Subject: Linear axis for our tray and labelling stations

Hello,

We own and run tray-feeding and labelling stations in packing halls, and our own fitters repair them. We need a compact belt-driven linear axis that moves trays, dispensers and label heads back and forth. We would take 1,000 a year.

The axis lies level on a flat bed, which we drill to suit for M5 screws fitted from above. It needs at least 160 mm of working stroke. It carries 10 kg, centred, with the centre of gravity up to 50 mm above the mounting face, and should move that load 150 mm in 0.65 s. Tools of up to 2 kg should reach 900 mm/s. Stopping positions must repeat within 0.2 mm.

Our tool plates bolt down with four M4 screws, on either 78 x 68 mm or 22.5 x 57 mm, the first figure along the travel. The motor is the NEMA 23 stepper that we stock: 1.2 N m holding torque, 56 mm long, 8 mm shaft, run from 48 V. The driver, supply, limit switches and guards are ours. In an emergency our controls ramp the motor down at 5 m/s² (stop category 1 of IEC 60204-1).

The whole unit, motor included but not its leads, must fit within 450 mm long, 200 mm wide and 75 mm high, and weigh no more than 3.5 kg, because one fitter swaps it overhead.

The halls are dry but full of paper dust, and the stations run two shifts. Belt and guide wear parts must be stock items that our fitters change with ordinary hand tools. Belt tension must be adjustable with the axis still bolted down. A carriage pushed by hand must not strike metal at either end.

We know you as a shop that works aluminium profiles. You told us that new dies and moulds must stay small, and that your bench fitters have no time for shims or for matching parts.

Regards,
Station Engineering

# The design

**1. What the moves ask of the motor**

A smooth 150 mm move in 0.65 s peaks at 2π × 0.15 / 0.65² = 2.2 m/s². I allow 0.6 kg for the axis's own moving mass and 10 N of drag, both estimates. The thrust is then 10.6 × 2.2 + 10 = 33 N. An emergency ramp at 5 m/s² needs 10.6 × 5 − 10 = 43 N of braking.

The belt's pitch radius turns torque into thrust. Eighteen teeth of 5 mm give 90 mm a turn and a radius of 14.3 mm.

- At 0.6 N m running torque the thrust is 42 N. With 10 kg, 3 m/s² would take all of it (10.6 × 3 + 10), so that isn't shown until mass and drag are measured.
- At 1.2 N m holding torque it is 84 N.
- 900 mm/s needs 600 rpm, up to which I expect the motor to keep its full current on 48 V.

Twenty-four teeth would leave 0.6 / 0.0191 = 31 N, too little. Twelve teeth would need 900 rpm.

A full step is 90 / 200 = 0.45 mm, so the driver must microstep to place any stop within 0.2 mm. A sixteenth step is 0.028 mm.

**2. Motor across the axis, without a gearbox**

The motor stands crosswise and drives the pulley shaft through a coupling. The width is 177 mm. A planetary stage about 45 mm long would take it to 222 mm, over the limit. Laying the motor lengthwise behind a bevel stage would add at least its own 56 mm to a 398 mm frame, also over.

The price is inertia. The load's is 10.6 × 14.3² ≈ 2,170 kg mm², against about 20 for the rotor. A ratio near 100 is high for a stepper and stays open. I require S-shaped ramps, but whether the motor keeps step through its resonances must be worked out with your driver before release.

The double-disc coupling is rated 2.5 N m, twice the holding torque. Its clamp screws are reached through the bracket's window.

**3. A guide on the flanks, with the belt between**

A size 15 profile rail and its block stand 24 mm high. On a 40 mm beam with 7 mm feet and an 8 mm plate they make 79 mm, over the 75 mm limit, and they occupy the middle where the belt should run.

Instead, two hardened 6 mm shafts lie 36 mm apart in the rail's upper flanks, and six grooved track rollers run outside them. A flat carriage would put the tool face 60 mm above the bed, 4 mm below the top of the motor flange, and a plate that overhangs that way would strike it. Two lands along the carriage therefore raise the face to 66 mm. The upper belt run lies over a channel in the rail, and the lower run returns through a 32 x 11 mm void.

The worst roller load comes in an emergency stop. The load's centre is 68 mm above the belt's cords, so the tipping moment is 50 N × 0.068 m = 3.4 N m. Over a 57 mm wheelbase and two rollers an end that is 30 N, plus 16 N of weight: about 46 N along the roller's axis.

**4. Rollers set by screws, not shims**

Two rollers are fixed and give the datum. The other four stand in slots. An M3 pressure screw pushes each one's ground shank toward the shaft, and an M4 flange nut locks it from above. An eccentric could turn as its nut is tightened; here the screw holds the setting.

Each adjustable roller can back off 1.25 mm. Rim and shaft overlap by 1 mm, so it then clears the shaft. All inner rings seat on milled pads, which fix the height without shims.

**5. Tension taken up in the carriage**

A sliding idler would need movable bearings that must stay square. I keep both pulley shafts in fixed bores and move the belt's ends instead. Each end lies in a six-tooth clamp under the carriage, in slots with 3 mm of travel, 6 mm in all, which is more than one tooth.

An M3 screw draws each clamp inward through a steel plate, and two set screws lock it. With the end cap off, a straight driver reaches them through the end block.

Belt tension is 150 N. With peak thrust I size each clamp for 150 + 84 = 234 N, or 39 N a tooth.

**6. Pulley shafts that go in from the side**

Both bearings of a shaft sit in one 32 mm through bore, so they are in line. The 31 mm flanges pass through it with the pulley already mounted.

The belt can pull a shaft with 2 × 234 = 468 N. Bending peaks at the key seat, where a 12 mm core alone would see 234 × 17.5 / 170 = 24 MPa. The 8 mm stub sees 12 MPa in torsion at 1.2 N m. This pull presses the end blocks onto the rail, so their four M4 screws and two dowels only locate them and carry the overhung motor and any push on the bumpers.

The 6201 bearings stand 2.5 mm proud of the block. They centre the side covers and the motor bracket, which leave 0.3 mm of end float.

**7. Light frame, 90 x 80 mm carriage**

The larger tool pattern sets the carriage: 78 x 68 mm plus 6 mm of edge all round. Rail length is 90 mm of carriage, 190 mm of travel and two 5 mm bumpers, so 290 mm. Moves end 5 mm short of the bumpers.

The rail's section is about 870 mm², so it weighs 0.68 kg in aluminium. In steel it would add 1.3 kg and take the unit past 3.5 kg.

**8. Dust, leads and what is left out**

Oiled felts wipe the shafts at both ends of the carriage. Felts cut to the shaft's shape would not be stock items, so each is a plain 19.5 mm length of 6 x 3 mm strip. The shaft squeezes its square end by 1 mm, which wipes the 4.5 mm band that the rollers run on. The rollers are shielded and the pulley bearings sealed. The belt stays open.

Four motor leads end in a keyed plug, and no cable moves. There is no brake, since the axis lies level, and no encoder.

**Making 1,000 a year**

- *Extruded 6063-T6, sawn, milled and anodised:* rail, end blocks, carriage and motor bracket. Small profile dies give the belt ways, lands and windows, which leaves less to mill.
- *Milled 6061-T6:* feet and belt clamps.
- *Pulleys:* slices of toothed 6061-T6 bar, bored and broached.
- *Turned:* shafts in stainless 303, flanges in free-cutting steel.
- *Die-cast A380:* three side covers and two end caps, drafted 2°. The covers' bearing seats are bored afterwards.
- *Laser-cut 42CrMo4, hardened:* tension plates.
- *Moulded:* TPU bumpers and acetal wiper holders. The felts are cut from stock strip with a knife.
- *Bought:* guide shafting, belt, rollers, bearings, coupling, motor, keys, dowels, nuts and screws.

**Assembly**

1. Slide the guide shafts into the rail and roll its lips over them. Fit slot nuts and feet.
2. Dowel and screw on the end blocks. Push in the bumpers.
3. Build each pulley shaft with one bearing, insert it from the motor's side, press in the second bearing and fit the covers.
4. Lay the clamps in the channel, thread the belt and press its ends into them.
5. Lower the carriage with its two fixed rollers, and start the clamp screws.
6. Fit and set the four adjustable rollers, then the wipers.
7. Fit the bracket. Tension the belt, lock it, tighten the clamps and close the ends.
8. Fit coupling and motor.

**Service**

With the tool plate off, the four adjustable rollers drop out below the carriage. A new belt needs the carriage off, which also frees the fixed two. Worn guide shafts need a new rail, since its lips are rolled over them. Before release the rail must be changed to hold them releasably, so that your fitters can change them with ordinary hand tools. Its section has only 2 mm of metal beside each shaft and 1.5 mm above it, too little for clamp screws. A new section that clamps the shafts has to be worked out, and its hold tried under the rollers' load.

**Check against the brief**

- Working stroke 160 mm: met, 180 mm.
- 10 kg over 150 mm in 0.65 s: to be tested. 3 m/s² gives 0.56 s, but uses nearly all of the 42 N. The rollers' axial rating must be confirmed for 46 N.
- 900 mm/s with 2 kg: to be tested. The ramps must stay softer than the 5 m/s² emergency ramp, or that stop runs past the end of the move. At an average of 4.6 m/s² they take 176 of the 180 mm. That leaves little room for the S-shape, so the full ramp has to be calculated first, and only full-length moves reach the speed.
- Repeat within 0.2 mm: to be tested.
- Envelope: met, 401 x 177 x 66 mm.
- 3.5 kg: to be tested. I estimate 3.0 kg.
- Both tool patterns, M5 bed screws, NEMA 23 motor: met.
- Emergency ramp: to be tested. I estimate 63 N at pull-out against 43 N.
- Tension with the axis bolted down: met, but the tool plate must come off to reach the clamp screws.
- Stock wear parts, hand tools: met for belt, rollers and felts, missed for the guide shafts, which can't be changed without the rail. Pulley bearings are stock, but need a press. Can your workshop press the bearings?
- Paper dust over two shifts: to be tested.
- Hand-pushed stops: met. A plate that overhangs the carriage passes 2 mm above the motor flange, and the carriage meets four bumpers. They will not absorb a powered crash, so your limit switches must prevent one.
- Small tooling: met, the widest profile is 80 mm and the longest casting 48 mm.
- No shims or matching: met, since screws set the rollers and milled pads their height.

One more point is unsettled. The axis runs open loop, so lost steps go unnoticed until it homes again. Can your controls check the position against a limit switch between moves? If not, the motor needs an encoder.

The model doesn't yet include the one change needed before release: its rail still has rolled-over lips.

design.py (build123d, millimetres) builds the pieces and their assembly, and ends with product, the parts list, where each made piece names the folder of its shop programs. Its other words: bodies: what moves as one, the first standing still; joins: how the copies of a body hold; joints: a tree, each at 0 in the pose drawn; stops: copies that meet at the end of a range; couples: gears, screws, belts and cables; cables: drawn only; order: each copy with the way it comes from, and how far; show: about six seconds of the product at work; stands: false if it is held, hung or bolted down; mounted: what a wall, door or bench holds; set: formed after fitting; in_place: wound, tied or threaded where it sits; carries: the load of its use; yearly: how many are made in a year; spec: the ratings, loads, sizes and flows of such a product; drives: what moves each axis; tools: tool points with their payload. Part 1 of 2:

FILE: design.py
"""Belt-driven linear module: 40 x 40 rail, six-roller carriage, NEMA 23 stepper, 90 mm a turn."""
import math

from build123d import *


# Rail; its heights count from its underside
RAIL_L, RAIL_W, RAIL_H = 290, 40, 40
SHOULDER_H, SHOULDER_CHAMFER = 25, 1
NECK_W, NECK_H = 29, 29
LIP_W, LIP_H = 37.6, 31
CHANNEL_W, CHANNEL_DEPTH = 26, 5.5
SIDE_GROOVE_H, SIDE_GROOVE_W, SIDE_GROOVE_DEPTH = 2.5, 3, 1.5
SIDE_LINE_H, SIDE_LINE_W, SIDE_LINE_DEPTH = 18, 1.6, 0.3
RETURN_W, RETURN_H, RETURN_AT = 32, 11, 15  # void for the belt's lower run
CORE_W, CORE_H, CORE_AT = 6, 8, 27.5
VOID_R, EDGE_R = 2, 0.4
SLOT_MOUTH, SLOT_W, SLOT_LIP, SLOT_DEPTH = 6.2, 10.5, 1.8, 7.5  # T-slot 6 for M5 nuts
GUIDE_D, GUIDE_Y, GUIDE_H, GUIDE_L = 6, 18, 35.5, RAIL_L - 0.6  # h6 shafting, chromed and induction hardened to 60 HRC as sold
LIPS_OPEN = 0.3  # lift of the upper lips, until rolls press both shafts home against the seats' backs and close them
LOWER_PORTS, UPPER_PORTS = [(-8.5, 5), (8.5, 5)], [(-7, 27), (7, 27)]  # M4 block screws
PORTS = LOWER_PORTS + UPPER_PORTS
PORT_THREAD, PORT_DEPTH = 12, 14
DOWELS = [(-15, 5), (15, 5)]
DOWEL_D, DOWEL_L, DOWEL_DEPTH = 3, 8, 5
DOWEL_PRESS_D, DOWEL_SLIP_D = 2.99, 3.02  # m6 pins: reamed P7 in the rail and free in the blocks
DOWEL_FLOAT = 1  # each block takes its second pin in a slot

# Feet
FOOT_L, FOOT_W, FOOT_T, FOOT_R, FOOT_BEVEL, FOOT_X = 42, 64, 7, 5, 0.8, 123
FOOT_HOLES, FOOT_BORE_D, FOOT_BORE_DEPTH = (28, 52), 9, 3
FOOT_SCREW_PITCH, FOOT_SCREW_BORE_D, FOOT_SCREW_BORE_DEPTH = 24, 10.5, 3.5
SLOT_NUT_L, SLOT_NUT_W, SLOT_NUT_T, SLOT_NUT_NOSE = 10, 9.8, 4, 1.2

# Threads and holes
PITCH = {2.5: 0.45, 3: 0.5, 4: 0.7, 5: 0.8}
CLEAR = {2.5: 2.9, 3: 3.4, 4: 4.5, 5: 5.5}
LEAD_IN, BREAK = 0.5, 0.3

# End block; x counts from the face on the rail, heights as on the rail
BLOCK_L, BLOCK_W, BLOCK_H, BLOCK_CHAMFER = 50, RAIL_W, 51, 0.8
AXLE_IN, AXLE_H = 26, 27
FLUTES, FLUTE_PITCH, FLUTE_W, FLUTE_DEPTH, BLOCK_FLUTE_Y = 5, 1.3, 1, 0.2, 10
BELT_WAY_W, BELT_WAY_H, BELT_WAY_OFF, BELT_WAY_R = 25, 7, 13.5, 1
DRIVER_WAY = (19, 6)  # over the upper belt way: with the end cap off, a straight driver reaches the tensioner
CAVITY_H, CAVITY_R, BLOCK_WALL, BLOCK_BORE_DEPTH = 34, 5.5, 5.5, 4.5
M4_BORE_D = 7.5
COVER_SQUARE, CAP_HOLES = 33, (30, 42)
COVER_THREAD, COVER_HOLE_DEPTH, CAP_THREAD, CAP_HOLE_DEPTH = 9.2, 10.5, 4.8, 5.6
BUMPER_Y, BUMPER_H = CAP_HOLES[0] / 2, (BLOCK_H + CAP_HOLES[1]) / 2
BUMPER_D, BUMPER_L, BUMPER_R = 8.5, 5, 2.5
STEM_D, STEM_L, STEM_HOLE_D, STEM_HOLE_DEPTH = 4.1, 5, 4, 5.5
BARBS, BARB_D, BARB_L, BARB_PITCH = 2, 4.6, 1.5, 2

# Side cover and end cap
DRAFT, INNER_DRAFT, PLASTIC_DRAFT = 2, 8, 1
COVER_T, COVER_BOSS_R, COVER_FACE, COVER_BLEND = 5.5, 5.2, 38.6, 5
COVER_BASE, COVER_BASE_T, COVER_EYE_D = 41, 3, 13.5
POCKETS, POCKET_ANGLE, POCKET_IN, POCKET_OUT, POCKET_DEPTH, POCKET_R = 8, 28, 9.5, (17, 16), 1.4, 0.9
RELIEF_D, RELIEF_DEPTH = 26, 0.3  # clears the bearing's inner ring and seal
CAP_W, CAP_H, CAP_R, CAP_EAR_T, CAP_T = 38, 48, 3, 2, 3.5
CAP_OVAL, CAP_OVAL_H = (28, 12), 0.5
CAP_MARGIN, CAP_NOTCH, CAP_BEVEL = 0.5, 3.4, 25

# Belt and pulleys: HTD 5M
BELT_PITCH, BELT_W, BELT_BACK, BELT_TOOTH_H, BELT_TOOTH_R, CORD_OFFSET = 5, 20, 1.5, 2.1, 1.5, 0.57
BELT_TENSION = 150  # N in each run
PULLEY_TEETH, PULLEY_W, GROOVE_R, TOOTH_TIP_R = 18, 21, 1.6, 0.4
LEAD = PULLEY_TEETH * BELT_PITCH
PITCH_R = LEAD / (2 * math.pi)
PULLEY_R = PITCH_R - CORD_OFFSET
TOOTH_CENTRE_R = PULLEY_R - BELT_TOOTH_H + BELT_TOOTH_R
PULLEY_BORE = 15  # H7
FLANGE_D, FLANGE_T, FLANGE_HUB_D, FLANGE_HUB_T, FLANGE_BORE = 31, 1.2, 18, 1.9, PULLEY_BORE + 0.1
BEARING_BORE, BEARING_D, BEARING_W, BEARING_SPLIT_D = 12, 32, 10, 18.4  # 6201, sealed, clearance C3
STACK_PLAY = 0.2  # pulley and flanges are so much shorter than their seat, so that the bearings stop on its shoulders
PULLEY_Y, BEARING_Y = STACK_PLAY / 2, (PULLEY_W + STACK_PLAY) / 2 + FLANGE_HUB_T
END_FLOAT = 0.3  # of each spindle, so that the covers never load its balls
SEAT_DEPTH = BEARING_Y + BEARING_W + (END_FLOAT - BLOCK_W) / 2
SHAFT_D, SHAFT_L = BEARING_BORE, 46
JOURNAL_D = SHAFT_D + 0.005  # k5: a light press in the bearings
PULLEY_SEAT_D = PULLEY_BORE - 0.02  # the pulley slides on over its key, with retaining compound
UNDERCUT_D, UNDERCUT_W = 11.6, 1  # at both shoulders
STUB_D, STUB_L = 8, 18
KEY_W, KEY_L, KEY_SEAT_DEPTH, KEYWAY_TO = 5, 16, 3, 9.8  # DIN 6885 A 5 x 5 x 16

# Places in the product
AXLE_X, AXLE_Z = RAIL_L / 2 + AXLE_IN, FOOT_T + AXLE_H
GUIDE_Z = FOOT_T + GUIDE_H
BELT_TEETH = round((4 * AXLE_X + LEAD) / BELT_PITCH)
TABLE_Z = 60
TOOL_RISE = 6  # two lands lift the tool face so far over TABLE_Z, 2 mm above the motor bracket's flange

# Carriage; its depths count down from TABLE_Z
CARRIAGE_L, CARRIAGE_W, CARRIAGE_H, CARRIAGE_R, SKIRT_T = 90, 80, 23, 2, 1.5
RECESS_W, RECESS_DEPTH = 40, 0.7
SKIRT_GROOVE_AT, SKIRT_GROOVE_DEPTH = 3.5, 1
TABLE_HOLES = [(78, 68), (22.5, 57)]  # M4
ROLLER_BORE, ROLLER_D, ROLLER_W, ROLLER_HUB_D, ROLLER_HUB_W, ROLLER_REACH = 5, 17, 7, 8.6, 8, 10.5  # LFR 50/5-6
ROLLER_GROOVE_R = 3.15
PAD_W, PAD_H, PAD_Y = 12, 1.5, GUIDE_Y + ROLLER_REACH  # milled strips under the lands, on which the rollers' inner rings seat
PAD_RELIEF, PAD_RELIEF_X = (8, 17, 2.5), 44  # room for the wiper holders' hooks
ROLLER_PRELOAD = 0.03  # in each row: an eighth of a turn of the pressure screws past touch
ROLLER_PITCH, ROLLER_Y = 28.5, GUIDE_Y + ROLLER_REACH - ROLLER_PRELOAD
FIXED_ROLLERS = [(-ROLLER_PITCH, ROLLER_Y), (ROLLER_PITCH, ROLLER_Y)]
SET_ROLLERS = [(-ROLLER_PITCH, -ROLLER_Y), (0, -ROLLER_Y), (ROLLER_PITCH, -ROLLER_Y), (0, ROLLER_Y)]
ROLLERS = FIXED_ROLLERS + SET_ROLLERS
LAND_T = TABLE_Z - GUIDE_Z - ROLLER_HUB_W / 2
AXLE_SLOT_W, ROLLER_TRAVEL = 5.2, 1.6
BACK_OFF = 1.25  # so far out, a roller's rim passes the guide shaft
AXLE_SLOTS = [(x, math.copysign(ROLLER_Y + BACK_OFF - ROLLER_TRAVEL / 2, y)) for x, y in SET_ROLLERS]
SHANK_L, SHANK_THREAD_L, SHANK_HEAD_D, SHANK_HEAD_H = 14, 7, 8, 4  # shoulder screws of the adjustable rollers
NUT_FLATS, NUT_H, NUT_FLANGE_D, NUT_FLANGE_T = 7, 4.6, 10, 1  # DIN 6923 M4
NUT_RECESS_D, NUT_RECESS_DEPTH = 11.5, 6.2  # takes a 7 mm socket of ISO 2725, 11 across at most
ADJUSTER_AT = 9
SET_SCREW_L = 8
TUNNEL_W, WEB_T, KEEL_W = 22, 7, 18
KEEL_T = TABLE_Z - AXLE_Z - PULLEY_R - BELT_BACK
CLAMP_SCREW_X, CLAMP_SCREW_Y, CLAMP_SLOT_X, TAKE_UP = 35, 14, 34.5, 3
CLAMP_BORE_W, CLAMP_BORE_DEPTH = 8, 2.4  # for M4 button heads, which clamp more than one diameter of the web
NOTCH_X, NOTCH_R = 36.5, 1.8
NOTCHES = [(25.4, 8), (20, 3.8)]  # width and roof, for the tension plate's ears and for its body
TENSION_AT, LOCK_SCREW_Y, TENSION_THREAD, TENSION_DEPTH = 7.3, 7, 9, 10.5
STROKE = RAIL_L - CARRIAGE_L - 2 * BUMPER_L
OVERRUN = 5  # working moves end so far short of the bumpers

# Belt clamp and tension plate
CLAMP_TEETH, CLAMP_END = 6, 39.5
CLAMP_L = CLAMP_TEETH * BELT_PITCH
CLAMP_W, CLAMP_R, CLAMP_WING_T, CLAMP_BODY_W, CLAMP_H, CLAMP_BED_W = 37, 2, 5.4, 24.8, 9.5, 21
WING_POCKET = (CLAMP_L + TAKE_UP + 1, 11, 3.2)  # under the carriage; its ends keep the clamp's holes under their slots
WING_POCKET_X, WING_POCKET_Y = CLAMP_END - CLAMP_L / 2 + CLAMP_SLOT_X - CLAMP_SCREW_X, (KEEL_W + WING_POCKET[1]) / 2
BELT_SQUEEZE = 0.15
CLAMP_BED = KEEL_T + BELT_BACK - BELT_SQUEEZE - WEB_T
CLAMP_GROOVE_W, CLAMP_GROOVE_DEPTH, CLAMP_GROOVE_R = 2.8, 2.3, 1.1  # the belt's teeth are pressed in and stay
PLATE_T, PLATE_W, PLATE_H, PLATE_EAR_W, PLATE_EAR_H = 4, 19, 6, 24.8, 2

# Wipers
HOLDER_W, HOLDER_H, HOLDER_T, HOLDER_R, HOLDER_Y = 16.6, 20.5, 1.6, 1, 30
HOLDER_SCREW_AT, HOLDER_THREAD, HOLDER_HOLE_DEPTH = 8.5, 5.2, 6  # depths
HOOK_WINDOW = (9.5, 1.5)
HOOK_L, HOOK_T, HOOK_REACH = 9, 1.2, 1.2
FELT_T, FELT_H, FELT_SQUEEZE = 3, 6, 1  # stock strip, squeezed so far by the shaft and as far by the skirt

# Motor bracket; its lengths count from the face on the block
BRACKET_L, BRACKET_BASE_W, BRACKET_BASE_H, BRACKET_BASE_T, BRACKET_BASE_R = 61, 43, 42, 7, 4.5
BRACKET_FLANGE, BRACKET_FLANGE_T, BRACKET_FLANGE_R = 60, 5, 4.5
WINDOW_W, WINDOW_R, WALL_H, WALL_STEP, WALL_STEP_AT, WALL_ROOT, WALL_ROOT_L = 37, 1, 26, 1, 21, 1.5, 6
KEY_HOLE_D = 11
BRACKET_EYE_D = 14

# Motor: NEMA 23 face; its lengths count from that face
MOTOR_W, MOTOR_HOLES, MOTOR_HOLE_D, PILOT_D, PILOT_H = 56.4, 47.14, 5, 38.1, 1.6
PILOT_SEAT_D = PILOT_D + 0.05
MOTOR_FLANGE_T, MOTOR_FLANGE_R, FRONT_L, STACK_L, REAR_L = 5, 4.5, 14, 32, 10
MOTOR_L = FRONT_L + STACK_L + REAR_L
MOTOR_FLAT, MOTOR_NOTCH_R, MOTOR_EDGE_R = 38.4, 4.5, 1.5
MOTOR_SHAFT_D, MOTOR_SHAFT_L = 8, 21
ROTOR_D, AIR_GAP, YOKE_D, POLES, POLE_W, COIL_T, COIL_L = 30, 0.25, 48, 8, 6, 2.5, 6
MOTOR_BEARING_D, MOTOR_BEARING_W, MOTOR_END_WALL = 22, 7, 1.5
TIE_SCREWS, TIE_HEAD_D = (47, 28), 5.5
GROMMET, LEAD_D, LEAD_PITCH = (3, 10, 6), 1.6, 2
PLUG, PLUG_PITCH, PLUG_AT = (16, 13, 8), 3.96, (-230, 175)  # JST VH, four ways
COIL_IN, LINK_T = ROTOR_D / 2 + 1.5, 1
LINK_R, LEADS_AT = COIL_IN + COIL_L - 1, FRONT_L + STACK_L + COIL_T + LINK_T / 2
MOTOR_Y = BLOCK_W / 2 + BRACKET_L

# Coupling
COUPLING_D, COUPLING_L, COUPLING_HUB_L, COUPLING_GAP, DISC_T, COUPLING_Y = 29, 38, 10, 1.5, 0.5, 31
COUPLING_SCREW_OFF, COUPLING_SCREW_IN, COUPLING_SCREW_SEAT, COUPLING_SLIT = 9, 5, 5, 1
DISC_BOLT_CIRCLE, DISC_WASHER_D = 21, 5

UP = (Align.CENTER, Align.CENTER, Align.MIN)
DOWN = (Align.CENTER, Align.CENTER, Align.MAX)
SIDES = (-1, 1)


def grid(a, b):
    """The corners of a centred rectangle."""
    return [(i * a / 2, j * b / 2) for i, j in ((-1, -1), (1, -1), (1, 1), (-1, 1))]


def mirrored(half):
    """A closed outline from its right half."""
    return half + [(-u, v) for u, v in reversed(half)]


def flutes(middle, top):
    """A band of fine vee flutes in a top face, from right to left."""
    centres = [middle + (FLUTES // 2 - k) * FLUTE_PITCH for k in range(FLUTES)]
    return [p for u in centres for p in ((u + FLUTE_W / 2, top), (u, top - FLUTE_DEPTH), (u - FLUTE_W / 2, top))]


def facing(point, normal):
    """The place of a hole in a face."""
    return Plane(origin=point, z_dir=normal).location


def rail_section(lips_open=0):
    """With the upper lips rolled down on the guide shafts, or open as extruded; the seats' floors and backs don't move."""
    side, neck, lip, groove_top = RAIL_W / 2, NECK_W / 2, LIP_W / 2, SIDE_GROOVE_H + SIDE_GROOVE_W
    half = [(SLOT_W / 2, SLOT_DEPTH), (SLOT_W / 2, SLOT_LIP), (SLOT_MOUTH / 2, SLOT_LIP), (SLOT_MOUTH / 2, 0), (side, 0),
            (side, SIDE_GROOVE_H), (side - SIDE_GROOVE_DEPTH, SIDE_GROOVE_H + SIDE_GROOVE_DEPTH),
            (side - SIDE_GROOVE_DEPTH, groove_top), (side, groove_top),
            (side, SIDE_LINE_H - SIDE_LINE_W / 2), (side - SIDE_LINE_DEPTH, SIDE_LINE_H), (side, SIDE_LINE_H + SIDE_LINE_W / 2),
            (side, SHOULDER_H - SHOULDER_CHAMFER), (side - SHOULDER_CHAMFER, SHOULDER_H),
            (neck + SHOULDER_CHAMFER, SHOULDER_H), (neck, SHOULDER_H + SHOULDER_CHAMFER), (neck, NECK_H), (lip, LIP_H),
            (lip, RAIL_H + lips_open), (CHANNEL_W / 2, RAIL_H), (CHANNEL_W / 2, RAIL_H - CHANNEL_DEPTH)]
    square_corners = (0, SLOT_LIP, SLOT_DEPTH, RAIL_H - CHANNEL_DEPTH, RAIL_H, RAIL_H + lips_open)
    with BuildSketch() as section:
        Polygon(*mirrored(half), align=None)
        fillet([v for v in section.vertices() if round(v.Y, 3) in square_corners], EDGE_R)
        with Locations(*[(s * GUIDE_Y, GUIDE_H + lips_open / 2) for s in SIDES]):
            if lips_open:
                SlotCenterToCenter(lips_open, GUIDE_D, rotation=90, mode=Mode.SUBTRACT)
            else:
                Circle(GUIDE_D / 2, mode=Mode.SUBTRACT)
        with Locations((0, RETURN_AT)):
            RectangleRounded(RETURN_W, RETURN_H, VOID_R, mode=Mode.SUBTRACT)
        with Locations((0, CORE_AT)):
            RectangleRounded(CORE_W, CORE_H, VOID_R, mode=Mode.SUBTRACT)
    return section.sketch


def make_rail(lips_open=0):
    section = rail_section(lips_open)
    with BuildPart() as rail:
        extrude(Plane.YZ * section, RAIL_L / 2, both=True)
        with Locations(*[facing((s * RAIL_L / 2, y, z), (s, 0, 0)) for s in SIDES for y, z in PORTS]):
            Hole(4 / 2, PORT_DEPTH)
        with Locations(*[facing((s * RAIL_L / 2, y, z), (s, 0, 0)) for s in SIDES for y, z in DOWELS]):
            CounterSinkHole(DOWEL_PRESS_D / 2, DOWEL_D / 2 + BREAK, DOWEL_DEPTH, 90)
    return rail.part


def make_guide_shaft():
    with BuildPart() as shaft:
        Cylinder(GUIDE_D / 2, GUIDE_L)
        chamfer(shaft.edges().filter_by(GeomType.CIRCLE), LEAD_IN)
    return shaft.part


def make_foot():
    with BuildPart() as foot:
        with BuildSketch():
            RectangleRounded(FOOT_L, FOOT_W, FOOT_R)
        extrude(amount=FOOT_T)
        chamfer(foot.edges().group_by(Axis.Z)[-1], FOOT_BEVEL)
        chamfer(foot.edges().group_by(Axis.Z)[0], BREAK)
        with Locations(*[(x, y, FOOT_T) for x, y in grid(*FOOT_HOLES)]):
            CounterBoreHole(CLEAR[5] / 2, FOOT_BORE_D / 2, FOOT_BORE_DEPTH)
        with Locations(*[facing((s * FOOT_SCREW_PITCH / 2, 0, 0), (0, 0, -1)) for s in SIDES]):
            CounterBoreHole(CLEAR[5] / 2, FOOT_SCREW_BORE_D / 2, FOOT_SCREW_BORE_DEPTH)
    return foot.part


def block_section(stock=0):
    """The extrusion that the blocks are cut from, with stock on both sides."""
    side, c = BLOCK_W / 2 + stock, BLOCK_CHAMFER + stock
    with BuildSketch() as section:
        Polygon(*mirrored([(side - c, 0), (side, c), (side, BLOCK_H - c), (side - c, BLOCK_H), *flutes(BLOCK_FLUTE_Y, BLOCK_H)]), align=None)
        with Locations(*[(0, AXLE_H + s * BELT_WAY_OFF) for s in SIDES]):
            RectangleRounded(BELT_WAY_W, BELT_WAY_H, BELT_WAY_R, mode=Mode.SUBTRACT)
        with Locations((0, TABLE_Z - TENSION_AT - FOOT_T)):
            RectangleRounded(*DRIVER_WAY, BELT_WAY_R, mode=Mode.SUBTRACT)
        fillet([v for v in section.vertices() if math.dist((abs(v.X), v.Y), (DRIVER_WAY[0] / 2, AXLE_H + BELT_WAY_OFF + BELT_WAY_H / 2)) < 0.01], EDGE_R)
    return section.sketch


def make_end_block():
    section = block_section()
    with BuildPart() as block:
        extrude(Plane.YZ * section, BLOCK_L, dir=(1, 0, 0))
        # Pulley cavity, open to the outer end
        with BuildSketch(Plane.YZ.offset(BLOCK_WALL)):
            with Locations((0, AXLE_H)):
                RectangleRounded(BELT_WAY_W, CAVITY_H, CAVITY_R)
        extrude(amount=BLOCK_L, mode=Mode.SUBTRACT)
        # Both bearing seats in one bore, 32 H7
        with Locations(*[facing((AXLE_IN, s * BLOCK_W / 2, AXLE_H), (0, s, 0)) for s in SIDES]):
            CounterSinkHole(BEARING_D / 2, BEARING_D / 2 + LEAD_IN, BLOCK_W / 2, 90)
        with Locations(*[facing((AXLE_IN + x, s * BLOCK_W / 2, AXLE_H + z), (0, s, 0)) for s in SIDES for x, z in grid(COVER_SQUARE, COVER_SQUARE)]):
            Hole(4 / 2, COVER_HOLE_DEPTH)
        # Face on the rail
        with Locations(*[facing((0, y, z), (-1, 0, 0)) for y, z in UPPER_PORTS]):
            Hole(CLEAR[4] / 2, BLOCK_WALL)
        with Locations(*[facing((0, y, z), (-1, 0, 0)) for y, z in DOWELS]):
            CounterSinkHole(DOWEL_SLIP_D / 2, DOWEL_D / 2 + BREAK, DOWEL_DEPTH, 90)
        with BuildSketch(Plane.YZ), Locations(DOWELS[1]):
            SlotCenterToCenter(DOWEL_FLOAT, DOWEL_SLIP_D)
        extrude(amount=DOWEL_DEPTH, mode=Mode.SUBTRACT)
        with Locations(*[facing((0, s * BUMPER_Y, BUMPER_H), (-1, 0, 0)) for s in SIDES]):
            Hole(STEM_HOLE_D / 2, STEM_HOLE_DEPTH)
        # Face under the end cap
        with Locations(*[facing((BLOCK_L, y, z), (1, 0, 0)) for y, z in LOWER_PORTS]):
            CounterBoreHole(CLEAR[4] / 2, M4_BORE_D / 2, BLOCK_BORE_DEPTH)
        with Locations(*[facing((BLOCK_L, y, BLOCK_H / 2 + z), (1, 0, 0)) for y, z in grid(*CAP_HOLES)]):
            Hole(3 / 2, CAP_HOLE_DEPTH)
    return block.part


def cover_pockets():
    """The ring of sector pockets between the cover's spokes; those toward the screws are shorter."""
    sectors = []
    for k in range(POCKETS):
        with BuildSketch() as sector:
            with BuildLine():
                start = k * 360 / POCKETS - POCKET_ANGLE / 2
                inner = CenterArc((0, 0), POCKET_IN, start, POCKET_ANGLE)
                outer = CenterArc((0, 0), POCKET_OUT[k % 2], start, POCKET_ANGLE)
                Line(inner @ 0, outer @ 0)
                Line(inner @ 1, outer @ 1)
            make_face()
            fillet(sector.vertices(), POCKET_R)
        face = sector.face()
        sectors.append(face if face.normal_at().Z < 0 else -face)
    return sectors


def make_side_cover():
    pockets = [Pos(0, 0, COVER_T) * sector for sector in cover_pockets()]
    corners = grid(COVER_SQUARE, COVER_SQUARE)
    with BuildPart() as cover:
        with BuildSketch() as outline:
            Rectangle(COVER_FACE, COVER_FACE)
            with Locations(*corners):
                Circle(COVER_BOSS_R)
            fillet([v for v in outline.vertices() if min(abs(v.X), abs(v.Y)) < COVER_SQUARE / 2 - 1], COVER_BLEND)
        extrude(amount=COVER_T, taper=DRAFT)
        with BuildSketch():
            RectangleRounded(COVER_BASE, COVER_BASE, COVER_BOSS_R)
        extrude(amount=COVER_BASE_T, taper=DRAFT)
        for pocket in pockets:
            extrude(pocket, POCKET_DEPTH, taper=INNER_DRAFT, mode=Mode.SUBTRACT)
        Cone(COVER_EYE_D / 2, COVER_EYE_D / 2 + COVER_T * math.tan(math.radians(DRAFT)), COVER_T, align=UP, mode=Mode.SUBTRACT)
        # Seat on the bearing's outer ring
        with Locations(facing((0, 0, 0), (0, 0, -1))):
            Hole(BEARING_D / 2, SEAT_DEPTH)
            Cone(BEARING_D / 2, BEARING_D / 2 + BREAK, BREAK, align=DOWN, mode=Mode.SUBTRACT)
            Hole(RELIEF_D / 2, SEAT_DEPTH + RELIEF_DEPTH)
        with Locations(*[(x, y, COVER_T) for x, y in corners]):
            CounterSinkHole(CLEAR[4] / 2, 2.24 * 4 / 2, None, 90)
    return cover.part


def make_end_cap():
    with BuildPart() as cap:
        with BuildSketch():
            RectangleRounded(CAP_W, CAP_H, CAP_R)
        extrude(amount=CAP_EAR_T, taper=DRAFT)
        # Raised panel, notched round the screw heads
        with BuildSketch(Plane.XY.offset(CAP_EAR_T)):
            Rectangle(CAP_W - 2 * CAP_MARGIN, CAP_H - 2 * CAP_MARGIN)
            with Locations(*grid(CAP_HOLES[0] + 2 * CAP_NOTCH, CAP_HOLES[1] + 2 * CAP_NOTCH)):
                RectangleRounded(4 * CAP_NOTCH, 4 * CAP_NOTCH, CAP_NOTCH, mode=Mode.SUBTRACT)
        extrude(amount=CAP_T - CAP_EAR_T, taper=CAP_BEVEL)
        # Oval boss with a bevelled rim
        for rise in (0, CAP_OVAL_H):
            with BuildSketch(Plane.XY.offset(CAP_T + rise)):
                Ellipse(CAP_OVAL[0] / 2 - rise, CAP_OVAL[1] / 2 - rise)
        loft()
        with Locations(*grid(*CAP_HOLES)):
            Cone(CLEAR[3] / 2, CLEAR[3] / 2 + CAP_EAR_T * math.tan(math.radians(DRAFT)), CAP_EAR_T, align=UP, mode=Mode.SUBTRACT)
    return cap.part


def make_bumper():
    with BuildPart() as bumper:
        Cylinder(BUMPER_D / 2, BUMPER_L, align=UP)
        fillet(bumper.edges().sort_by(Axis.Z)[-1], BUMPER_R)
        Cylinder(STEM_D / 2, STEM_L, align=DOWN)
        with Locations(*[(0, 0, k * BARB_PITCH - STEM_L) for k in range(BARBS)]):
            Cone(STEM_D / 2, BARB_D / 2, BARB_L, align=UP)
        chamfer(bumper.edges().sort_by(Axis.Z)[0], BREAK)
    return bumper.part


def pulley_section():
    with BuildSketch() as section:
        Circle(PULLEY_R)
        with PolarLocations(TOOTH_CENTRE_R + GROOVE_R, PULLEY_TEETH):
            SlotCenterToCenter(2 * GROOVE_R, 2 * GROOVE_R, mode=Mode.SUBTRACT)
        fillet([v for v in section.vertices() if math.hypot(v.X, v.Y) > PULLEY_R - 0.01], TOOTH_TIP_R)
    return section.sketch


def make_pulley():
    section = pulley_section()
    with BuildPart() as pulley:
        extrude(section, PULLEY_W / 2, both=True)
        with Locations(*[facing((0, 0, s * PULLEY_W / 2), (0, 0, s)) for s in SIDES]):
            CounterSinkHole(PULLEY_BORE / 2, PULLEY_BORE / 2 + LEAD_IN, PULLEY_W / 2, 90)
        with Locations((KEYWAY_TO / 2, 0, 0)):
            Box(KEYWAY_TO, KEY_W, PULLEY_W, mode=Mode.SUBTRACT)
    return pulley.part


def make_pulley_flange():
    with BuildPart() as flange:
        Cylinder(FLANGE_D / 2, FLANGE_T, align=UP)
        Cylinder(FLANGE_HUB_D / 2, FLANGE_HUB_T, align=UP)
        with Locations((0, 0, FLANGE_HUB_T)):
            CounterSinkHole(FLANGE_BORE / 2, FLANGE_BORE / 2 + BREAK, None, 90)
    return flange.part


def pulley_shaft(stub):
    with BuildPart() as shaft:
        Cylinder(JOURNAL_D / 2, SHAFT_L)
        chamfer(shaft.edges().filter_by(GeomType.CIRCLE), LEAD_IN)
        with Locations(*[(0, 0, s * (BEARING_Y + UNDERCUT_W / 2)) for s in SIDES]):
            Cylinder(PULLEY_SEAT_D / 2, UNDERCUT_W, mode=Mode.SUBTRACT)
            Cylinder(UNDERCUT_D / 2, UNDERCUT_W)
        # Pulley seat; its shoulders stop the bearings
        Cylinder(PULLEY_SEAT_D / 2, 2 * BEARING_Y)
        chamfer(shaft.edges().filter_by(GeomType.CIRCLE).group_by(SortBy.RADIUS)[-1], BREAK)
        if stub:
            with Locations((0, 0, SHAFT_L / 2)):
                Cylinder(STUB_D / 2, stub, align=UP)
            chamfer(shaft.edges().sort_by(Axis.Z)[-1], LEAD_IN)
        with BuildSketch(Plane.YZ.offset(PULLEY_BORE / 2 - KEY_SEAT_DEPTH)):
            SlotOverall(KEY_L, KEY_W, rotation=90)
        extrude(amount=KEY_W, mode=Mode.SUBTRACT)
    return shaft.part


def make_drive_shaft():
    return pulley_shaft(STUB_L)


def make_idler_shaft():
    return pulley_shaft(0)


def carriage_section(stock=0):
    """The extrusion that the carriage is cut from, with stock on the two lands and the two pads."""
    side, skirt, groove, under = CARRIAGE_W / 2, CARRIAGE_W / 2 - SKIRT_T, SKIRT_GROOVE_DEPTH, PAD_H - LAND_T
    pad_in, pad_out = (PAD_Y + s * PAD_W / 2 for s in SIDES)
    half = [(TUNNEL_W / 2, -KEEL_T), (TUNNEL_W / 2, under),
            (pad_in - PAD_H, under), (pad_in + stock, -LAND_T - stock), (pad_out - stock, -LAND_T - stock), (pad_out + PAD_H, under), (skirt, under),
            (skirt, -CARRIAGE_H), (side, -CARRIAGE_H),
            (side, -SKIRT_GROOVE_AT - groove), (side - groove, -SKIRT_GROOVE_AT), (side, -SKIRT_GROOVE_AT + groove), (side, TOOL_RISE + stock),
            (RECESS_W / 2 + RECESS_DEPTH + stock, TOOL_RISE + stock), (RECESS_W / 2, TOOL_RISE - RECESS_DEPTH), (RECESS_W / 2, -RECESS_DEPTH)]
    with BuildSketch() as section:
        Polygon(*mirrored(half), align=None)
        fillet([v for v in section.vertices() if v.Y < -WEB_T + 0.1 and not pad_in - 1 < abs(v.X) < pad_out + 1], EDGE_R)
    return section.sketch


def make_carriage():
    section = carriage_section()
    clamp_slots = grid(2 * CLAMP_SLOT_X, 2 * CLAMP_SCREW_Y)
    with BuildPart() as carriage:
        extrude(Plane.YZ * section, CARRIAGE_L / 2, both=True)
        with BuildSketch(Plane.XY.offset(TOOL_RISE)):
            RectangleRounded(CARRIAGE_L, CARRIAGE_W, CARRIAGE_R)
        extrude(amount=-TOOL_RISE - CARRIAGE_H, mode=Mode.INTERSECT)
        with Locations(*[p for pattern in TABLE_HOLES for p in grid(*pattern)]):
            Hole(4 / 2)
        # Roller axles: two tapped, four in slots with a sunk nut and a pressure screw
        with Locations(*FIXED_ROLLERS):
            Hole(5 / 2)
        with BuildSketch(), Locations(*AXLE_SLOTS):
            SlotCenterToCenter(ROLLER_TRAVEL, AXLE_SLOT_W, rotation=90)
        extrude(amount=-LAND_T, mode=Mode.SUBTRACT)
        with Locations(*[(x, y, TOOL_RISE) for x, y in SET_ROLLERS]):
            CounterSinkHole(NUT_RECESS_D / 2, NUT_RECESS_D / 2 + BREAK, TOOL_RISE + NUT_RECESS_DEPTH, 90)
        with Locations(*[facing((x, math.copysign(CARRIAGE_W / 2, y), -ADJUSTER_AT), (0, y, 0)) for x, y in SET_ROLLERS]):
            Hole(3 / 2, CARRIAGE_W / 2 - ROLLER_Y)
        # Slots in which the belt clamps are drawn up and along
        for width, depth in ((CLEAR[4], WEB_T), (CLAMP_BORE_W, CLAMP_BORE_DEPTH)):
            with BuildSketch(), Locations(*clamp_slots):
                SlotCenterToCenter(TAKE_UP, width)
            extrude(amount=-depth, mode=Mode.SUBTRACT)
        # Pockets for the clamps' wings; the walls that close them meet the bumpers
        with BuildSketch(Plane.XY.offset(-WEB_T)), Locations(*grid(2 * WING_POCKET_X, 2 * WING_POCKET_Y)):
            RectangleRounded(*WING_POCKET)
        extrude(amount=-LAND_T, mode=Mode.SUBTRACT)
        with BuildSketch(Plane.XY.offset(PAD_H - LAND_T)), Locations(*grid(2 * PAD_RELIEF_X, 2 * PAD_Y)):
            RectangleRounded(*PAD_RELIEF)
        extrude(amount=-PAD_H, mode=Mode.SUBTRACT)
        # Stepped notches for the tension plates
        for width, roof in NOTCHES:
            with BuildSketch(Plane.XY.offset(-roof)), Locations(*[(s * CARRIAGE_L / 2, 0) for s in SIDES]):
                RectangleRounded(CARRIAGE_L - 2 * NOTCH_X, width, NOTCH_R)
            extrude(amount=-LAND_T, mode=Mode.SUBTRACT)
        with Locations(*[facing((s * NOTCH_X, 0, -TENSION_AT), (s, 0, 0)) for s in SIDES]):
            Hole(3 / 2, TENSION_DEPTH)
        with Locations(*[facing((x, y, -HOLDER_SCREW_AT), (x, 0, 0)) for x, y in grid(CARRIAGE_L, 2 * HOLDER_Y)]):
            Hole(2.5 / 2, HOLDER_HOLE_DEPTH)
    return carriage.part


def make_belt_clamp():
    """Origin: on the wings' top, over the middle of the toothed bed; +x toward the carriage's end."""
    with BuildPart() as clamp:
        with BuildSketch():
            RectangleRounded(CLAMP_L, CLAMP_W, CLAMP_R)
        extrude(amount=-CLAMP_WING_T)
        Box(CLAMP_L, CLAMP_BODY_W, CLAMP_H, align=DOWN)
        Box(CLAMP_L, CLAMP_BED_W, CLAMP_BED, align=DOWN, mode=Mode.SUBTRACT)
        chamfer(clamp.edges().group_by(Axis.Z)[-1], LEAD_IN)
        with BuildSketch(Plane.XY.offset(-CLAMP_BED)), GridLocations(BELT_PITCH, 0, CLAMP_TEETH, 1):
            RectangleRounded(CLAMP_GROOVE_W, CLAMP_BED_W, CLAMP_GROOVE_R)
        extrude(amount=-CLAMP_GROOVE_DEPTH, mode=Mode.SUBTRACT)
        with Locations(*[(CLAMP_SCREW_X - CLAMP_END + CLAMP_L / 2, s * CLAMP_SCREW_Y) for s in SIDES]):
            Hole(4 / 2)
    return clamp.part


def plate_outline():
    low, ear = -PLATE_H / 2, PLATE_EAR_H - PLATE_H / 2
    *others, lower_left = mirrored([(PLATE_EAR_W / 2, low), (PLATE_EAR_W / 2, ear), (PLATE_W / 2, ear), (PLATE_W / 2, PLATE_H / 2)])
    return [lower_left, *others]


def make_tension_plate():
    with BuildPart() as plate:
        with BuildSketch():
            Polygon(*plate_outline(), align=None)
        extrude(amount=PLATE_T)
        Hole(CLEAR[3] / 2)
        with Locations(*[(s * LOCK_SCREW_Y, 0) for s in SIDES]):
            Hole(3 / 2)
    return plate.part


def hook_windows():
    """The two windows through which the undersides of the holder's hooks are moulded."""
    with BuildPart() as windows:
        with BuildSketch(Plane.XY.offset(HOLDER_T)), Locations(*[(0, s * (FELT_H - HOOK_WINDOW[1]) / 2) for s in SIDES]):
            Rectangle(*HOOK_WINDOW)
        extrude(amount=-HOLDER_T - FELT_T, taper=PLASTIC_DRAFT)
    return windows.part


def make_wiper_holder():
    """Origin: on the face toward the carriage, level with the guide shaft; +y up, +z outward."""
    bottom, windows = TABLE_Z - CARRIAGE_H - GUIDE_Z, hook_windows()
    with BuildPart() as holder:
        with BuildSketch(), Locations((0, bottom + HOLDER_H / 2)):
            RectangleRounded(HOLDER_W, HOLDER_H, HOLDER_R)
        extrude(amount=HOLDER_T, taper=DRAFT)
        # Two hooks round the felt
        with BuildSketch(), Locations(*[(0, s * (FELT_H + HOOK_T - HOOK_REACH) / 2) for s in SIDES]):
            Rectangle(HOOK_L, HOOK_T + HOOK_REACH)
        extrude(amount=-FELT_T - HOOK_T, taper=PLASTIC_DRAFT)
        fillet([e for e in holder.edges().filter_by(Axis.X) if abs(e.center().Z) < 0.01 and abs(abs(e.center().Y) - FELT_H / 2 - HOOK_T) < 0.01], EDGE_R)
        add(windows, mode=Mode.SUBTRACT)
        with Locations((0, TABLE_Z - HOLDER_SCREW_AT - GUIDE_Z, HOLDER_T)):
            CounterSinkHole(CLEAR[2.5] / 2, 2.24 * 2.5 / 2, None, 90)
    return holder.part


def make_wiper():
    """A plain piece of strip at its free length. Origin: on the guide shaft's axis; +x toward the skirt."""
    nose, back = GUIDE_D / 2 - FELT_SQUEEZE, CARRIAGE_W / 2 - SKIRT_T - GUIDE_Y + FELT_SQUEEZE
    with BuildPart() as wiper:
        with BuildSketch(), Locations(((nose + back) / 2, 0)):
            Rectangle(back - nose, FELT_H)
        extrude(amount=FELT_T / 2, both=True)
    return wiper.part


def bracket_section(stock=0):
    """The extrusion that the bracket is cut from, with stock on the faces that are milled."""
    base, wall, flange, root = BRACKET_BASE_W / 2, BRACKET_BASE_W / 2 + WALL_STEP, BRACKET_FLANGE / 2 + stock, BRACKET_L - BRACKET_FLANGE_T
    half = [(base, -stock), (base, WALL_STEP_AT), (wall, WALL_STEP_AT + WALL_STEP), (wall, root - WALL_ROOT_L), (wall + WALL_ROOT, root),
            (flange, root), (flange, BRACKET_L + stock)]
    with BuildSketch() as section:
        Polygon(*mirrored(half), align=None)
        with Locations((0, (BRACKET_BASE_T + root) / 2)):
            RectangleRounded(WINDOW_W, root - BRACKET_BASE_T, WINDOW_R, mode=Mode.SUBTRACT)
    return section.sketch


def make_motor_bracket():
    """Origin: on the shaft's axis, in the face on the block; +y toward the motor."""
    section = bracket_section()
    motor_face = Plane.XZ.offset(-BRACKET_L)
    with BuildPart() as bracket:
        extrude(section, WALL_H / 2, both=True)
        with BuildSketch(Plane.XZ):
            RectangleRounded(BRACKET_BASE_W, BRACKET_BASE_H, BRACKET_BASE_R)
        extrude(amount=-BRACKET_BASE_T)
        with BuildSketch(motor_face):
            RectangleRounded(BRACKET_FLANGE, BRACKET_FLANGE, BRACKET_FLANGE_R)
        extrude(amount=BRACKET_FLANGE_T)
        # NEMA 23 seat, with four lobes that let a key reach the base screws
        with Locations(facing((0, BRACKET_L, 0), (0, 1, 0))):
            CounterSinkHole(PILOT_SEAT_D / 2, PILOT_SEAT_D / 2 + BREAK, BRACKET_FLANGE_T + WINDOW_R, 90)
        with BuildSketch(motor_face):
            with Locations(*grid(COVER_SQUARE, COVER_SQUARE)):
                Circle(KEY_HOLE_D / 2)
            with Locations(*grid(MOTOR_HOLES, MOTOR_HOLES)):
                Circle(4 / 2)
        extrude(amount=BRACKET_FLANGE_T + LEAD_IN, mode=Mode.SUBTRACT)
        # Seat on the bearing's outer ring
        with Locations(facing((0, 0, 0), (0, -1, 0))):
            Hole(BEARING_D / 2, SEAT_DEPTH)
            Cone(BEARING_D / 2, BEARING_D / 2 + BREAK, BREAK, align=DOWN, mode=Mode.SUBTRACT)
            Hole(RELIEF_D / 2, SEAT_DEPTH + RELIEF_DEPTH)
            Hole(BRACKET_EYE_D / 2, BRACKET_BASE_T)
            with Locations(*grid(COVER_SQUARE, COVER_SQUARE)):
                Hole(CLEAR[4] / 2, BRACKET_BASE_T)
    return bracket.part


# Bought parts

def belt_point(run, height):
    """A point of the belt: run along the cords from the middle of the lower run, height above the land between the teeth."""
    beyond, r = abs(run) - AXLE_X, PULLEY_R + height
    turn = min(max(beyond, 0), LEAD / 2) / PITCH_R
    x = AXLE_X + min(beyond, 0) - max(beyond - LEAD / 2, 0) + r * math.sin(turn)
    return (math.copysign(x, run), -r * math.cos(turn))


def make_belt():
    runs = [(k - BELT_TEETH // 2) * BELT_PITCH for k in range(BELT_TEETH)]
    flank, edges = BELT_TOOTH_R - BELT_TOOTH_H, []
    for run, following in zip(runs, runs[1:] + runs[:1]):
        a, b = run - BELT_TOOTH_R, run + BELT_TOOTH_R
        edges += [Edge.make_line(belt_point(a, 0), belt_point(a, flank)),
                  Edge.make_three_point_arc(belt_point(a, flank), belt_point(run, -BELT_TOOTH_H), belt_point(b, flank)),
                  Edge.make_line(belt_point(b, flank), belt_point(b, 0)),
                  Edge.make_line(belt_point(b, 0), belt_point(following - BELT_TOOTH_R, 0))]
    toothed_side = Face(Wire(edges))
    with BuildPart() as belt:
        with BuildSketch(Plane.XZ):
            SlotCenterToCenter(2 * AXLE_X, 2 * (PULLEY_R + BELT_BACK))
        extrude(amount=BELT_W / 2, both=True)
        extrude(Plane.XZ.offset(BELT_W) * toothed_side, 2 * BELT_W, dir=(0, 1, 0), mode=Mode.SUBTRACT)
    return belt.part


def ring(bore, outside, width):
    with BuildPart() as part:
        Cylinder(outside / 2, width, align=UP)
        Hole(bore / 2)
    return part.part


def make_bearing_inner():
    return ring(BEARING_BORE, BEARING_SPLIT_D, BEARING_W)


def make_bearing_outer():
    with BuildPart() as outer:
        Cylinder(BEARING_D / 2, BEARING_W, align=UP)
        chamfer(outer.edges().filter_by(GeomType.CIRCLE), BREAK)
        Hole(BEARING_SPLIT_D / 2 + 0.05)
    return outer.part


def make_roller_hub():
    with BuildPart() as hub:
        Cylinder(ROLLER_HUB_D / 2, ROLLER_HUB_W)
        Hole(ROLLER_BORE / 2)
    return hub.part


def make_roller():
    with BuildPart() as roller:
        Cylinder(ROLLER_D / 2, ROLLER_W)
        Torus(ROLLER_REACH - GUIDE_D / 2 + ROLLER_GROOVE_R, ROLLER_GROOVE_R, mode=Mode.SUBTRACT)
        Hole(ROLLER_HUB_D / 2 + 0.02)
    return roller.part


def make_key():
    with BuildPart() as key:
        with BuildSketch(Plane.YZ):
            SlotOverall(KEY_L, KEY_W, rotation=90)
        extrude(amount=KEY_W)
    return key.part


def make_dowel():
    with BuildPart() as dowel:
        Cylinder(DOWEL_D / 2, DOWEL_L, align=UP)
        chamfer(dowel.edges().filter_by(GeomType.CIRCLE), BREAK)
    return dowel.part


def make_slot_nut():
    with BuildPart() as nut:
        Box(SLOT_NUT_L, SLOT_NUT_W, SLOT_NUT_T, align=UP)
        chamfer(nut.edges().filter_by(Axis.X), BREAK)
        Box(SLOT_NUT_L, SLOT_MOUTH - 0.2, SLOT_NUT_NOSE, align=DOWN)
        Hole(5 / 2)
    return nut.part


def make_axle_nut():
    with BuildPart() as nut:
        Cylinder(NUT_FLATS / 2 + LEAD_IN, NUT_H, align=UP)
        chamfer(nut.edges().sort_by(Axis.Z)[-1], 2 * BREAK)
        with BuildSketch():
            RegularPolygon(NUT_FLATS / 2, 6, major_radius=False)
        extrude(amount=NUT_H, mode=Mode.INTERSECT)
        Cylinder(NUT_FLANGE_D / 2, NUT_FLANGE_T, align=UP)
        Hole(4 / 2)
    return nut.part


def make_shoulder_screw():
    """Its ground shank carries the roller and takes the pressure screw's point."""
    with BuildPart() as part:
        Cylinder(ROLLER_BORE / 2, SHANK_L, align=DOWN)
        chamfer(part.edges().sort_by(Axis.Z)[0], BREAK)
        Cylinder(4 / 2, SHANK_L + SHANK_THREAD_L, align=DOWN)
        Cylinder(SHANK_HEAD_D / 2, SHANK_HEAD_H, align=UP)
        chamfer([part.edges().sort_by(Axis.Z)[k] for k in (0, -1)], LEAD_IN)
        with BuildSketch(Plane.XY.offset(SHANK_HEAD_H)):
            RegularPolygon(2.5 / 2, 6, major_radius=False)
        extrude(amount=-SHANK_HEAD_H / 2, mode=Mode.SUBTRACT)
    return part.part


def screw(kind, d, length):
    """A socket screw: cap (ISO 4762), button (ISO 7380), countersunk (ISO 10642) or set (ISO 4026)."""
    top = {"cap": d, "button": 0.55 * d}.get(kind, 0)
    across_flats = {"cap": {3: 2.5, 4: 3}, "button": {3: 2, 4: 2.5, 5: 3}, "countersunk": {2.5: 1.5, 4: 2.5}, "set": {3: 1.5}}[kind][d]
    with BuildPart() as part:
        Cylinder(d / 2, length, align=DOWN)
        chamfer(part.edges().sort_by(Axis.Z)[0], 0.12 * d)
        if kind == "cap":
            Cylinder((1.5 * d + 1) / 2, top, align=UP)
            chamfer(part.edges().sort_by(Axis.Z)[-1], 0.1 * d)
        elif kind == "button":
            with BuildSketch(Plane.XZ):
                with BuildLine():
                    rim = Polyline((0.38 * d, top), (0, top), (0, 0), (0.95 * d, 0), (0.95 * d, 0.08 * d))
                    RadiusArc(rim @ 1, rim @ 0, -d)
                make_face()
            revolve(axis=Axis.Z)
        elif kind == "countersunk":
            Cone(d / 2, 1.12 * d, 0.62 * d, align=DOWN)
        with BuildSketch(Plane.XY.offset(top)):
            RegularPolygon(across_flats / 2, 6, major_radius=False)
        extrude(amount=-0.45 * d, mode=Mode.SUBTRACT)
    return part.part


def coupling_screws():
    """Where the two clamp screws bear, in the coupling's coordinates."""
    return [Rot(0, 0, turn) * Location((-COUPLING_SCREW_OFF, -COUPLING_SCREW_SEAT, z), (90, 0, 0))
            for turn, z in ((0, COUPLING_SCREW_IN), (180, COUPLING_L - COUPLING_SCREW_IN))]


def make_coupling():
    spacer_l = COUPLING_L - 2 * (COUPLING_HUB_L + COUPLING_GAP)
    with BuildPart() as coupling:
        with Locations((0, 0, COUPLING_HUB_L / 2), (0, 0, COUPLING_L - COUPLING_HUB_L / 2)):
            Cylinder(COUPLING_D / 2, COUPLING_HUB_L)
        with Locations((0, 0, COUPLING_L / 2)):
            Cylinder(COUPLING_D / 2, spacer_l)
        chamfer(coupling.edges().filter_by(GeomType.CIRCLE), LEAD_IN)
        # Disc packs on their washers
        with Locations(*[(0, 0, (COUPLING_L + s * (spacer_l + COUPLING_GAP)) / 2) for s in SIDES]):
            Cylinder(COUPLING_D / 2 - 1, DISC_T)
            with PolarLocations(DISC_BOLT_CIRCLE / 2, 4, 45):
                Cylinder(DISC_WASHER_D / 2, COUPLING_GAP)
        Hole(STUB_D / 2)
        # Slit clamping hubs
        with Locations(*coupling_screws()):
            Cylinder(3, COUPLING_D / 2, align=UP, mode=Mode.SUBTRACT)
            Hole(3 / 2, COUPLING_D)
            with Locations((0, 0, -COUPLING_SCREW_SEAT)):
                Box(COUPLING_D / 2, 2 * COUPLING_SCREW_IN, COUPLING_SLIT, mode=Mode.SUBTRACT)
                Cylinder(CLEAR[3] / 2, COUPLING_SCREW_SEAT, align=UP, mode=Mode.SUBTRACT)
    return coupling.part


def motor_section():
    notch = MOTOR_W - MOTOR_FLAT
    with BuildSketch() as section:
        Rectangle(MOTOR_W, MOTOR_W)
        with Locations(*grid(MOTOR_W, MOTOR_W)):
            RectangleRounded(notch, notch, MOTOR_NOTCH_R, mode=Mode.SUBTRACT)
        fillet([v for v in section.vertices() if max(abs(v.X), abs(v.Y)) > MOTOR_W / 2 - 0.01], MOTOR_EDGE_R)
    return section.sketch


def make_motor_front():
    section = motor_section()
    with BuildPart() as front:
        extrude(section, FRONT_L)
        with BuildSketch():
            RectangleRounded(MOTOR_W, MOTOR_W, MOTOR_FLANGE_R)
            with Locations(*grid(MOTOR_HOLES, MOTOR_HOLES)):
                Circle(MOTOR_HOLE_D / 2, mode=Mode.SUBTRACT)
        extrude(amount=MOTOR_FLANGE_T)
        Cylinder(PILOT_D / 2, PILOT_H, align=DOWN)
        with Locations((0, 0, FRONT_L)):
            CounterBoreHole(MOTOR_BEARING_D / 2, YOKE_D / 2, FRONT_L - MOTOR_BEARING_W, FRONT_L)
        Hole(MOTOR_SHAFT_D / 2 + 2)
    return front.part


def make_motor_stator():
    section = motor_section()
    with BuildPart() as stator:
        extrude(section, STACK_L)
        Hole(YOKE_D / 2)
        with PolarLocations(YOKE_D / 4 + 1, POLES):
            Box(YOKE_D / 2, POLE_W, STACK_L, align=UP)
        Hole(ROTOR_D / 2 + AIR_GAP)
    return stator.part


def make_motor_winding():
    """Eight coils round the stator's poles, linked at the rear."""
    with BuildPart() as winding:
        with Locations((0, 0, STACK_L / 2)), PolarLocations(COIL_IN + COIL_L / 2, POLES):
            Box(COIL_L, POLE_W + 2 * COIL_T, STACK_L + 2 * COIL_T)
            Box(COIL_L, POLE_W, STACK_L, mode=Mode.SUBTRACT)
        with BuildSketch(Plane.XY.offset(STACK_L + COIL_T)):
            Circle(LINK_R)
            Circle(COIL_IN + 2, mode=Mode.SUBTRACT)
        extrude(amount=LINK_T)
    return winding.part


def make_motor_rear():
    section = motor_section()
    with BuildPart() as rear:
        extrude(section, REAR_L)
        chamfer(rear.edges().group_by(Axis.Z)[-1], LEAD_IN)
        with Locations(facing((0, 0, 0), (0, 0, -1))):
            CounterBoreHole(MOTOR_BEARING_D / 2, YOKE_D / 2, COIL_T + 2, REAR_L - MOTOR_END_WALL)
        Hole(MOTOR_SHAFT_D / 2 + 1)
        # Notch for the leads
        with Locations((-MOTOR_W / 2, 0, 0)):
            Box(2 * (MOTOR_W - YOKE_D), 4 * LEAD_PITCH, COIL_T + 2, align=UP, mode=Mode.SUBTRACT)
        # Sunk heads of the four tie screws
        with BuildSketch(Plane.XY.offset(REAR_L)), Locations(*grid(*TIE_SCREWS)):
            Circle(TIE_HEAD_D / 2 + LEAD_IN)
            Circle(TIE_HEAD_D / 2, mode=Mode.SUBTRACT)
            RegularPolygon(TIE_HEAD_D / 4, 6)
        extrude(amount=-MOTOR_END_WALL, mode=Mode.SUBTRACT)
    return rear.part


def make_motor_bearing():
    return ring(MOTOR_SHAFT_D + 0.04, MOTOR_BEARING_D, MOTOR_BEARING_W)

def make_motor_rotor():
    with BuildPart() as rotor:
        with Locations((0, 0, -MOTOR_SHAFT_L)):
            Cylinder(MOTOR_SHAFT_D / 2, MOTOR_SHAFT_L + MOTOR_L - MOTOR_END_WALL, align=UP)
        chamfer(rotor.edges().filter_by(GeomType.CIRCLE), LEAD_IN)
        with Locations((0, 0, MOTOR_BEARING_W + 0.1)):
            Cylinder(MOTOR_SHAFT_D / 2 + 1.5, MOTOR_L - MOTOR_END_WALL - 2 * MOTOR_BEARING_W - 0.2, align=UP)
        with Locations((0, 0, FRONT_L)):
            Cylinder(ROTOR_D / 2, STACK_L, align=UP)
    return rotor.part


def make_motor_grommet():
    with BuildPart() as grommet:
        Box(*GROMMET, align=(Align.MAX, Align.CENTER, Align.CENTER))
        fillet(grommet.edges().filter_by(Axis.X), 1)
        with BuildSketch(Plane.YZ), GridLocations(LEAD_PITCH, 0, 4, 1):
            Circle(LEAD_D / 2)
        extrude(amount=-GROMMET[0], mode=Mode.SUBTRACT)
    return grommet.part


def make_motor_plug():
    with BuildPart() as plug:
        Box(*PLUG, align=UP)
        with Locations((0, 0, PLUG[2])):
            Box(PLUG_PITCH, PLUG[1] - 2, 1.5, align=UP)  # latch and key
        with Locations((0, PLUG[1] / 2, PLUG[2] / 2)), GridLocations(PLUG_PITCH, 0, 4, 1):
            Box(2, PLUG[1], 3, mode=Mode.SUBTRACT)
    return plug.part


# Places

def along_y(x, y, z, way=1, turn=0):
    """A piece's z along +y or -y."""
    return Location((x, y, z), (-90 * way, 0, turn))


def along_x(x, y, z, way):
    """A piece's z along +x or -x, its y up."""
    return Plane(origin=(x, y, z), x_dir=(0, way, 0), z_dir=(way, 0, 0)).location


def on_axle(end, y, way=1):
    """On the drive (-1) or idler (1) shaft, turned so that the pulley's grooves take the belt's teeth."""
    first_tooth = AXLE_X % BELT_PITCH
    return along_y(end * AXLE_X, y, AXLE_Z, way, -90 + end * 360 * first_tooth / LEAD)


def on_motor(length, x=0, z=0):
    return along_y(-AXLE_X + x, MOTOR_Y + length, AXLE_Z + z)


def sign(value):
    return 1 if value > 0 else -1


COVERS = [(-1, -1), (1, -1), (1, 1)]
CORNERS = [(end, side) for end in SIDES for side in SIDES]
BLOCK_END = RAIL_L / 2 + BLOCK_L
COUPLING_AT = along_y(-AXLE_X, COUPLING_Y, AXLE_Z, 1, 30)

if __name__ == "__main__":
    rail, guide_shaft, foot, end_block = make_rail(), make_guide_shaft(), make_foot(), make_end_block()
    side_cover, end_cap, bumper = make_side_cover(), make_end_cap(), make_bumper()
    pulley, pulley_flange, drive_shaft, idler_shaft = make_pulley(), make_pulley_flange(), make_drive_shaft(), make_idler_shaft()
    carriage, belt_clamp, tension_plate = make_carriage(), make_belt_clamp(), make_tension_plate()
    wiper_holder, wiper, motor_bracket = make_wiper_holder(), make_wiper(), make_motor_bracket()
    belt, bearing_inner, bearing_outer = make_belt(), make_bearing_inner(), make_bearing_outer()
    roller, roller_hub, shoulder_screw, axle_nut = make_roller(), make_roller_hub(), make_shoulder_screw(), make_axle_nut()
    key, dowel, slot_nut, coupling = make_key(), make_dowel(), make_slot_nut(), make_coupling()
    motor_front, motor_stator, motor_winding, motor_rear = make_motor_front(), make_motor_stator(), make_motor_winding(), make_motor_rear()
    motor_bearing, motor_rotor, motor_grommet, motor_plug = make_motor_bearing(), make_motor_rotor(), make_motor_grommet(), make_motor_plug()
    foot_screw, axle_screw, long_block_screw = screw("button", 5, 10), screw("button", 5, 20), screw("cap", 4, 55)
    block_screw, bracket_screw, motor_screw, clamp_screw = screw("cap", 4, 16), screw("cap", 4, 12), screw("cap", 4, 10), screw("button", 4, 10)
    cap_screw, tension_screw, coupling_screw = screw("button", 3, 6), screw("button", 3, 12), screw("cap", 3, 12)
    cover_screw, holder_screw = screw("countersunk", 4, 12), screw("countersunk", 2.5, 6)
    set_screw = screw("set", 3, SET_SCREW_L)

    assembly = Compound(children=[
        Location((0, 0, FOOT_T)) * rail,  # Rail-1
        *[along_x(0, s * GUIDE_Y, GUIDE_Z, 1) * guide_shaft for s in SIDES],  # Guide shaft
        *[Location((e * FOOT_X, 0, 0)) * foot for e in SIDES],  # Foot
        *[Location((e * FOOT_X + s * FOOT_SCREW_PITCH / 2, 0, FOOT_T + SLOT_LIP)) * slot_nut for e, s in CORNERS],  # Slot nut
        *[Location((e * FOOT_X + s * FOOT_SCREW_PITCH / 2, 0, FOOT_SCREW_BORE_DEPTH), (180, 0, 0)) * foot_screw for e, s in CORNERS],  # Foot screw
        *[Location((e * RAIL_L / 2, 0, FOOT_T), (0, 0, 90 - 90 * e)) * end_block for e in SIDES],  # End block
        *[along_x(e * (RAIL_L - DOWEL_L) / 2, y, FOOT_T + z, e) * dowel for e in SIDES for y, z in DOWELS],  # Dowel
        *[along_x(e * (RAIL_L / 2 + BLOCK_WALL), y, FOOT_T + z, e) * block_screw for e in SIDES for y, z in UPPER_PORTS],  # Block screw
        *[along_x(e * (BLOCK_END - BLOCK_BORE_DEPTH), y, FOOT_T + z, e) * long_block_screw for e in SIDES for y, z in LOWER_PORTS],  # Long block screw
        *[along_x(e * RAIL_L / 2, s * BUMPER_Y, FOOT_T + BUMPER_H, -e) * bumper for e, s in CORNERS],  # Bumper
        *[along_x(e * BLOCK_END, 0, FOOT_T + BLOCK_H / 2, e) * end_cap for e in SIDES],  # End cap
        *[along_x(e * (BLOCK_END + CAP_EAR_T), y, FOOT_T + BLOCK_H / 2 + z, e) * cap_screw for e in SIDES for y, z in grid(*CAP_HOLES)],  # Cap screw
        *[along_y(e * AXLE_X, s * BLOCK_W / 2, AXLE_Z, s) * side_cover for e, s in COVERS],  # Side cover
        *[along_y(e * AXLE_X + x, s * (BLOCK_W / 2 + COVER_T), AXLE_Z + z, s) * cover_screw for e, s in COVERS for x, z in grid(COVER_SQUARE, COVER_SQUARE)],  # Cover screw
        on_axle(-1, 0) * drive_shaft,  # Drive shaft-1
        on_axle(1, 0) * idler_shaft,  # Idler shaft-1
        *[on_axle(e, 0) * Pos(PULLEY_BORE / 2 - KEY_SEAT_DEPTH, 0, 0) * key for e in SIDES],  # Key
        *[on_axle(e, PULLEY_Y) * pulley for e in SIDES],  # Pulley
        *[on_axle(e, PULLEY_Y + s * PULLEY_W / 2, s) * pulley_flange for e, s in CORNERS],  # Pulley flange
        *[on_axle(e, s * BEARING_Y, s) * bearing_inner for e, s in CORNERS],  # Bearing inner ring
        *[on_axle(e, s * BEARING_Y, s) * bearing_outer for e, s in CORNERS],  # Bearing outer ring
        Location((0, 0, AXLE_Z)) * belt,  # Belt-1
        Location((0, 0, TABLE_Z)) * carriage,  # Carriage-1
        *[Location((x, y, GUIDE_Z)) * roller for x, y in ROLLERS],  # Roller
        *[Location((x, y, GUIDE_Z)) * roller_hub for x, y in ROLLERS],  # Roller inner ring
        *[Location((x, y, GUIDE_Z - ROLLER_HUB_W / 2), (180, 0, 0)) * axle_screw for x, y in FIXED_ROLLERS],  # Axle screw
        *[Location((x, y, GUIDE_Z - ROLLER_HUB_W / 2), (180, 0, 0)) * shoulder_screw for x, y in SET_ROLLERS],  # Shoulder screw
        *[Location((x, y, TABLE_Z - NUT_RECESS_DEPTH)) * axle_nut for x, y in SET_ROLLERS],  # Axle nut
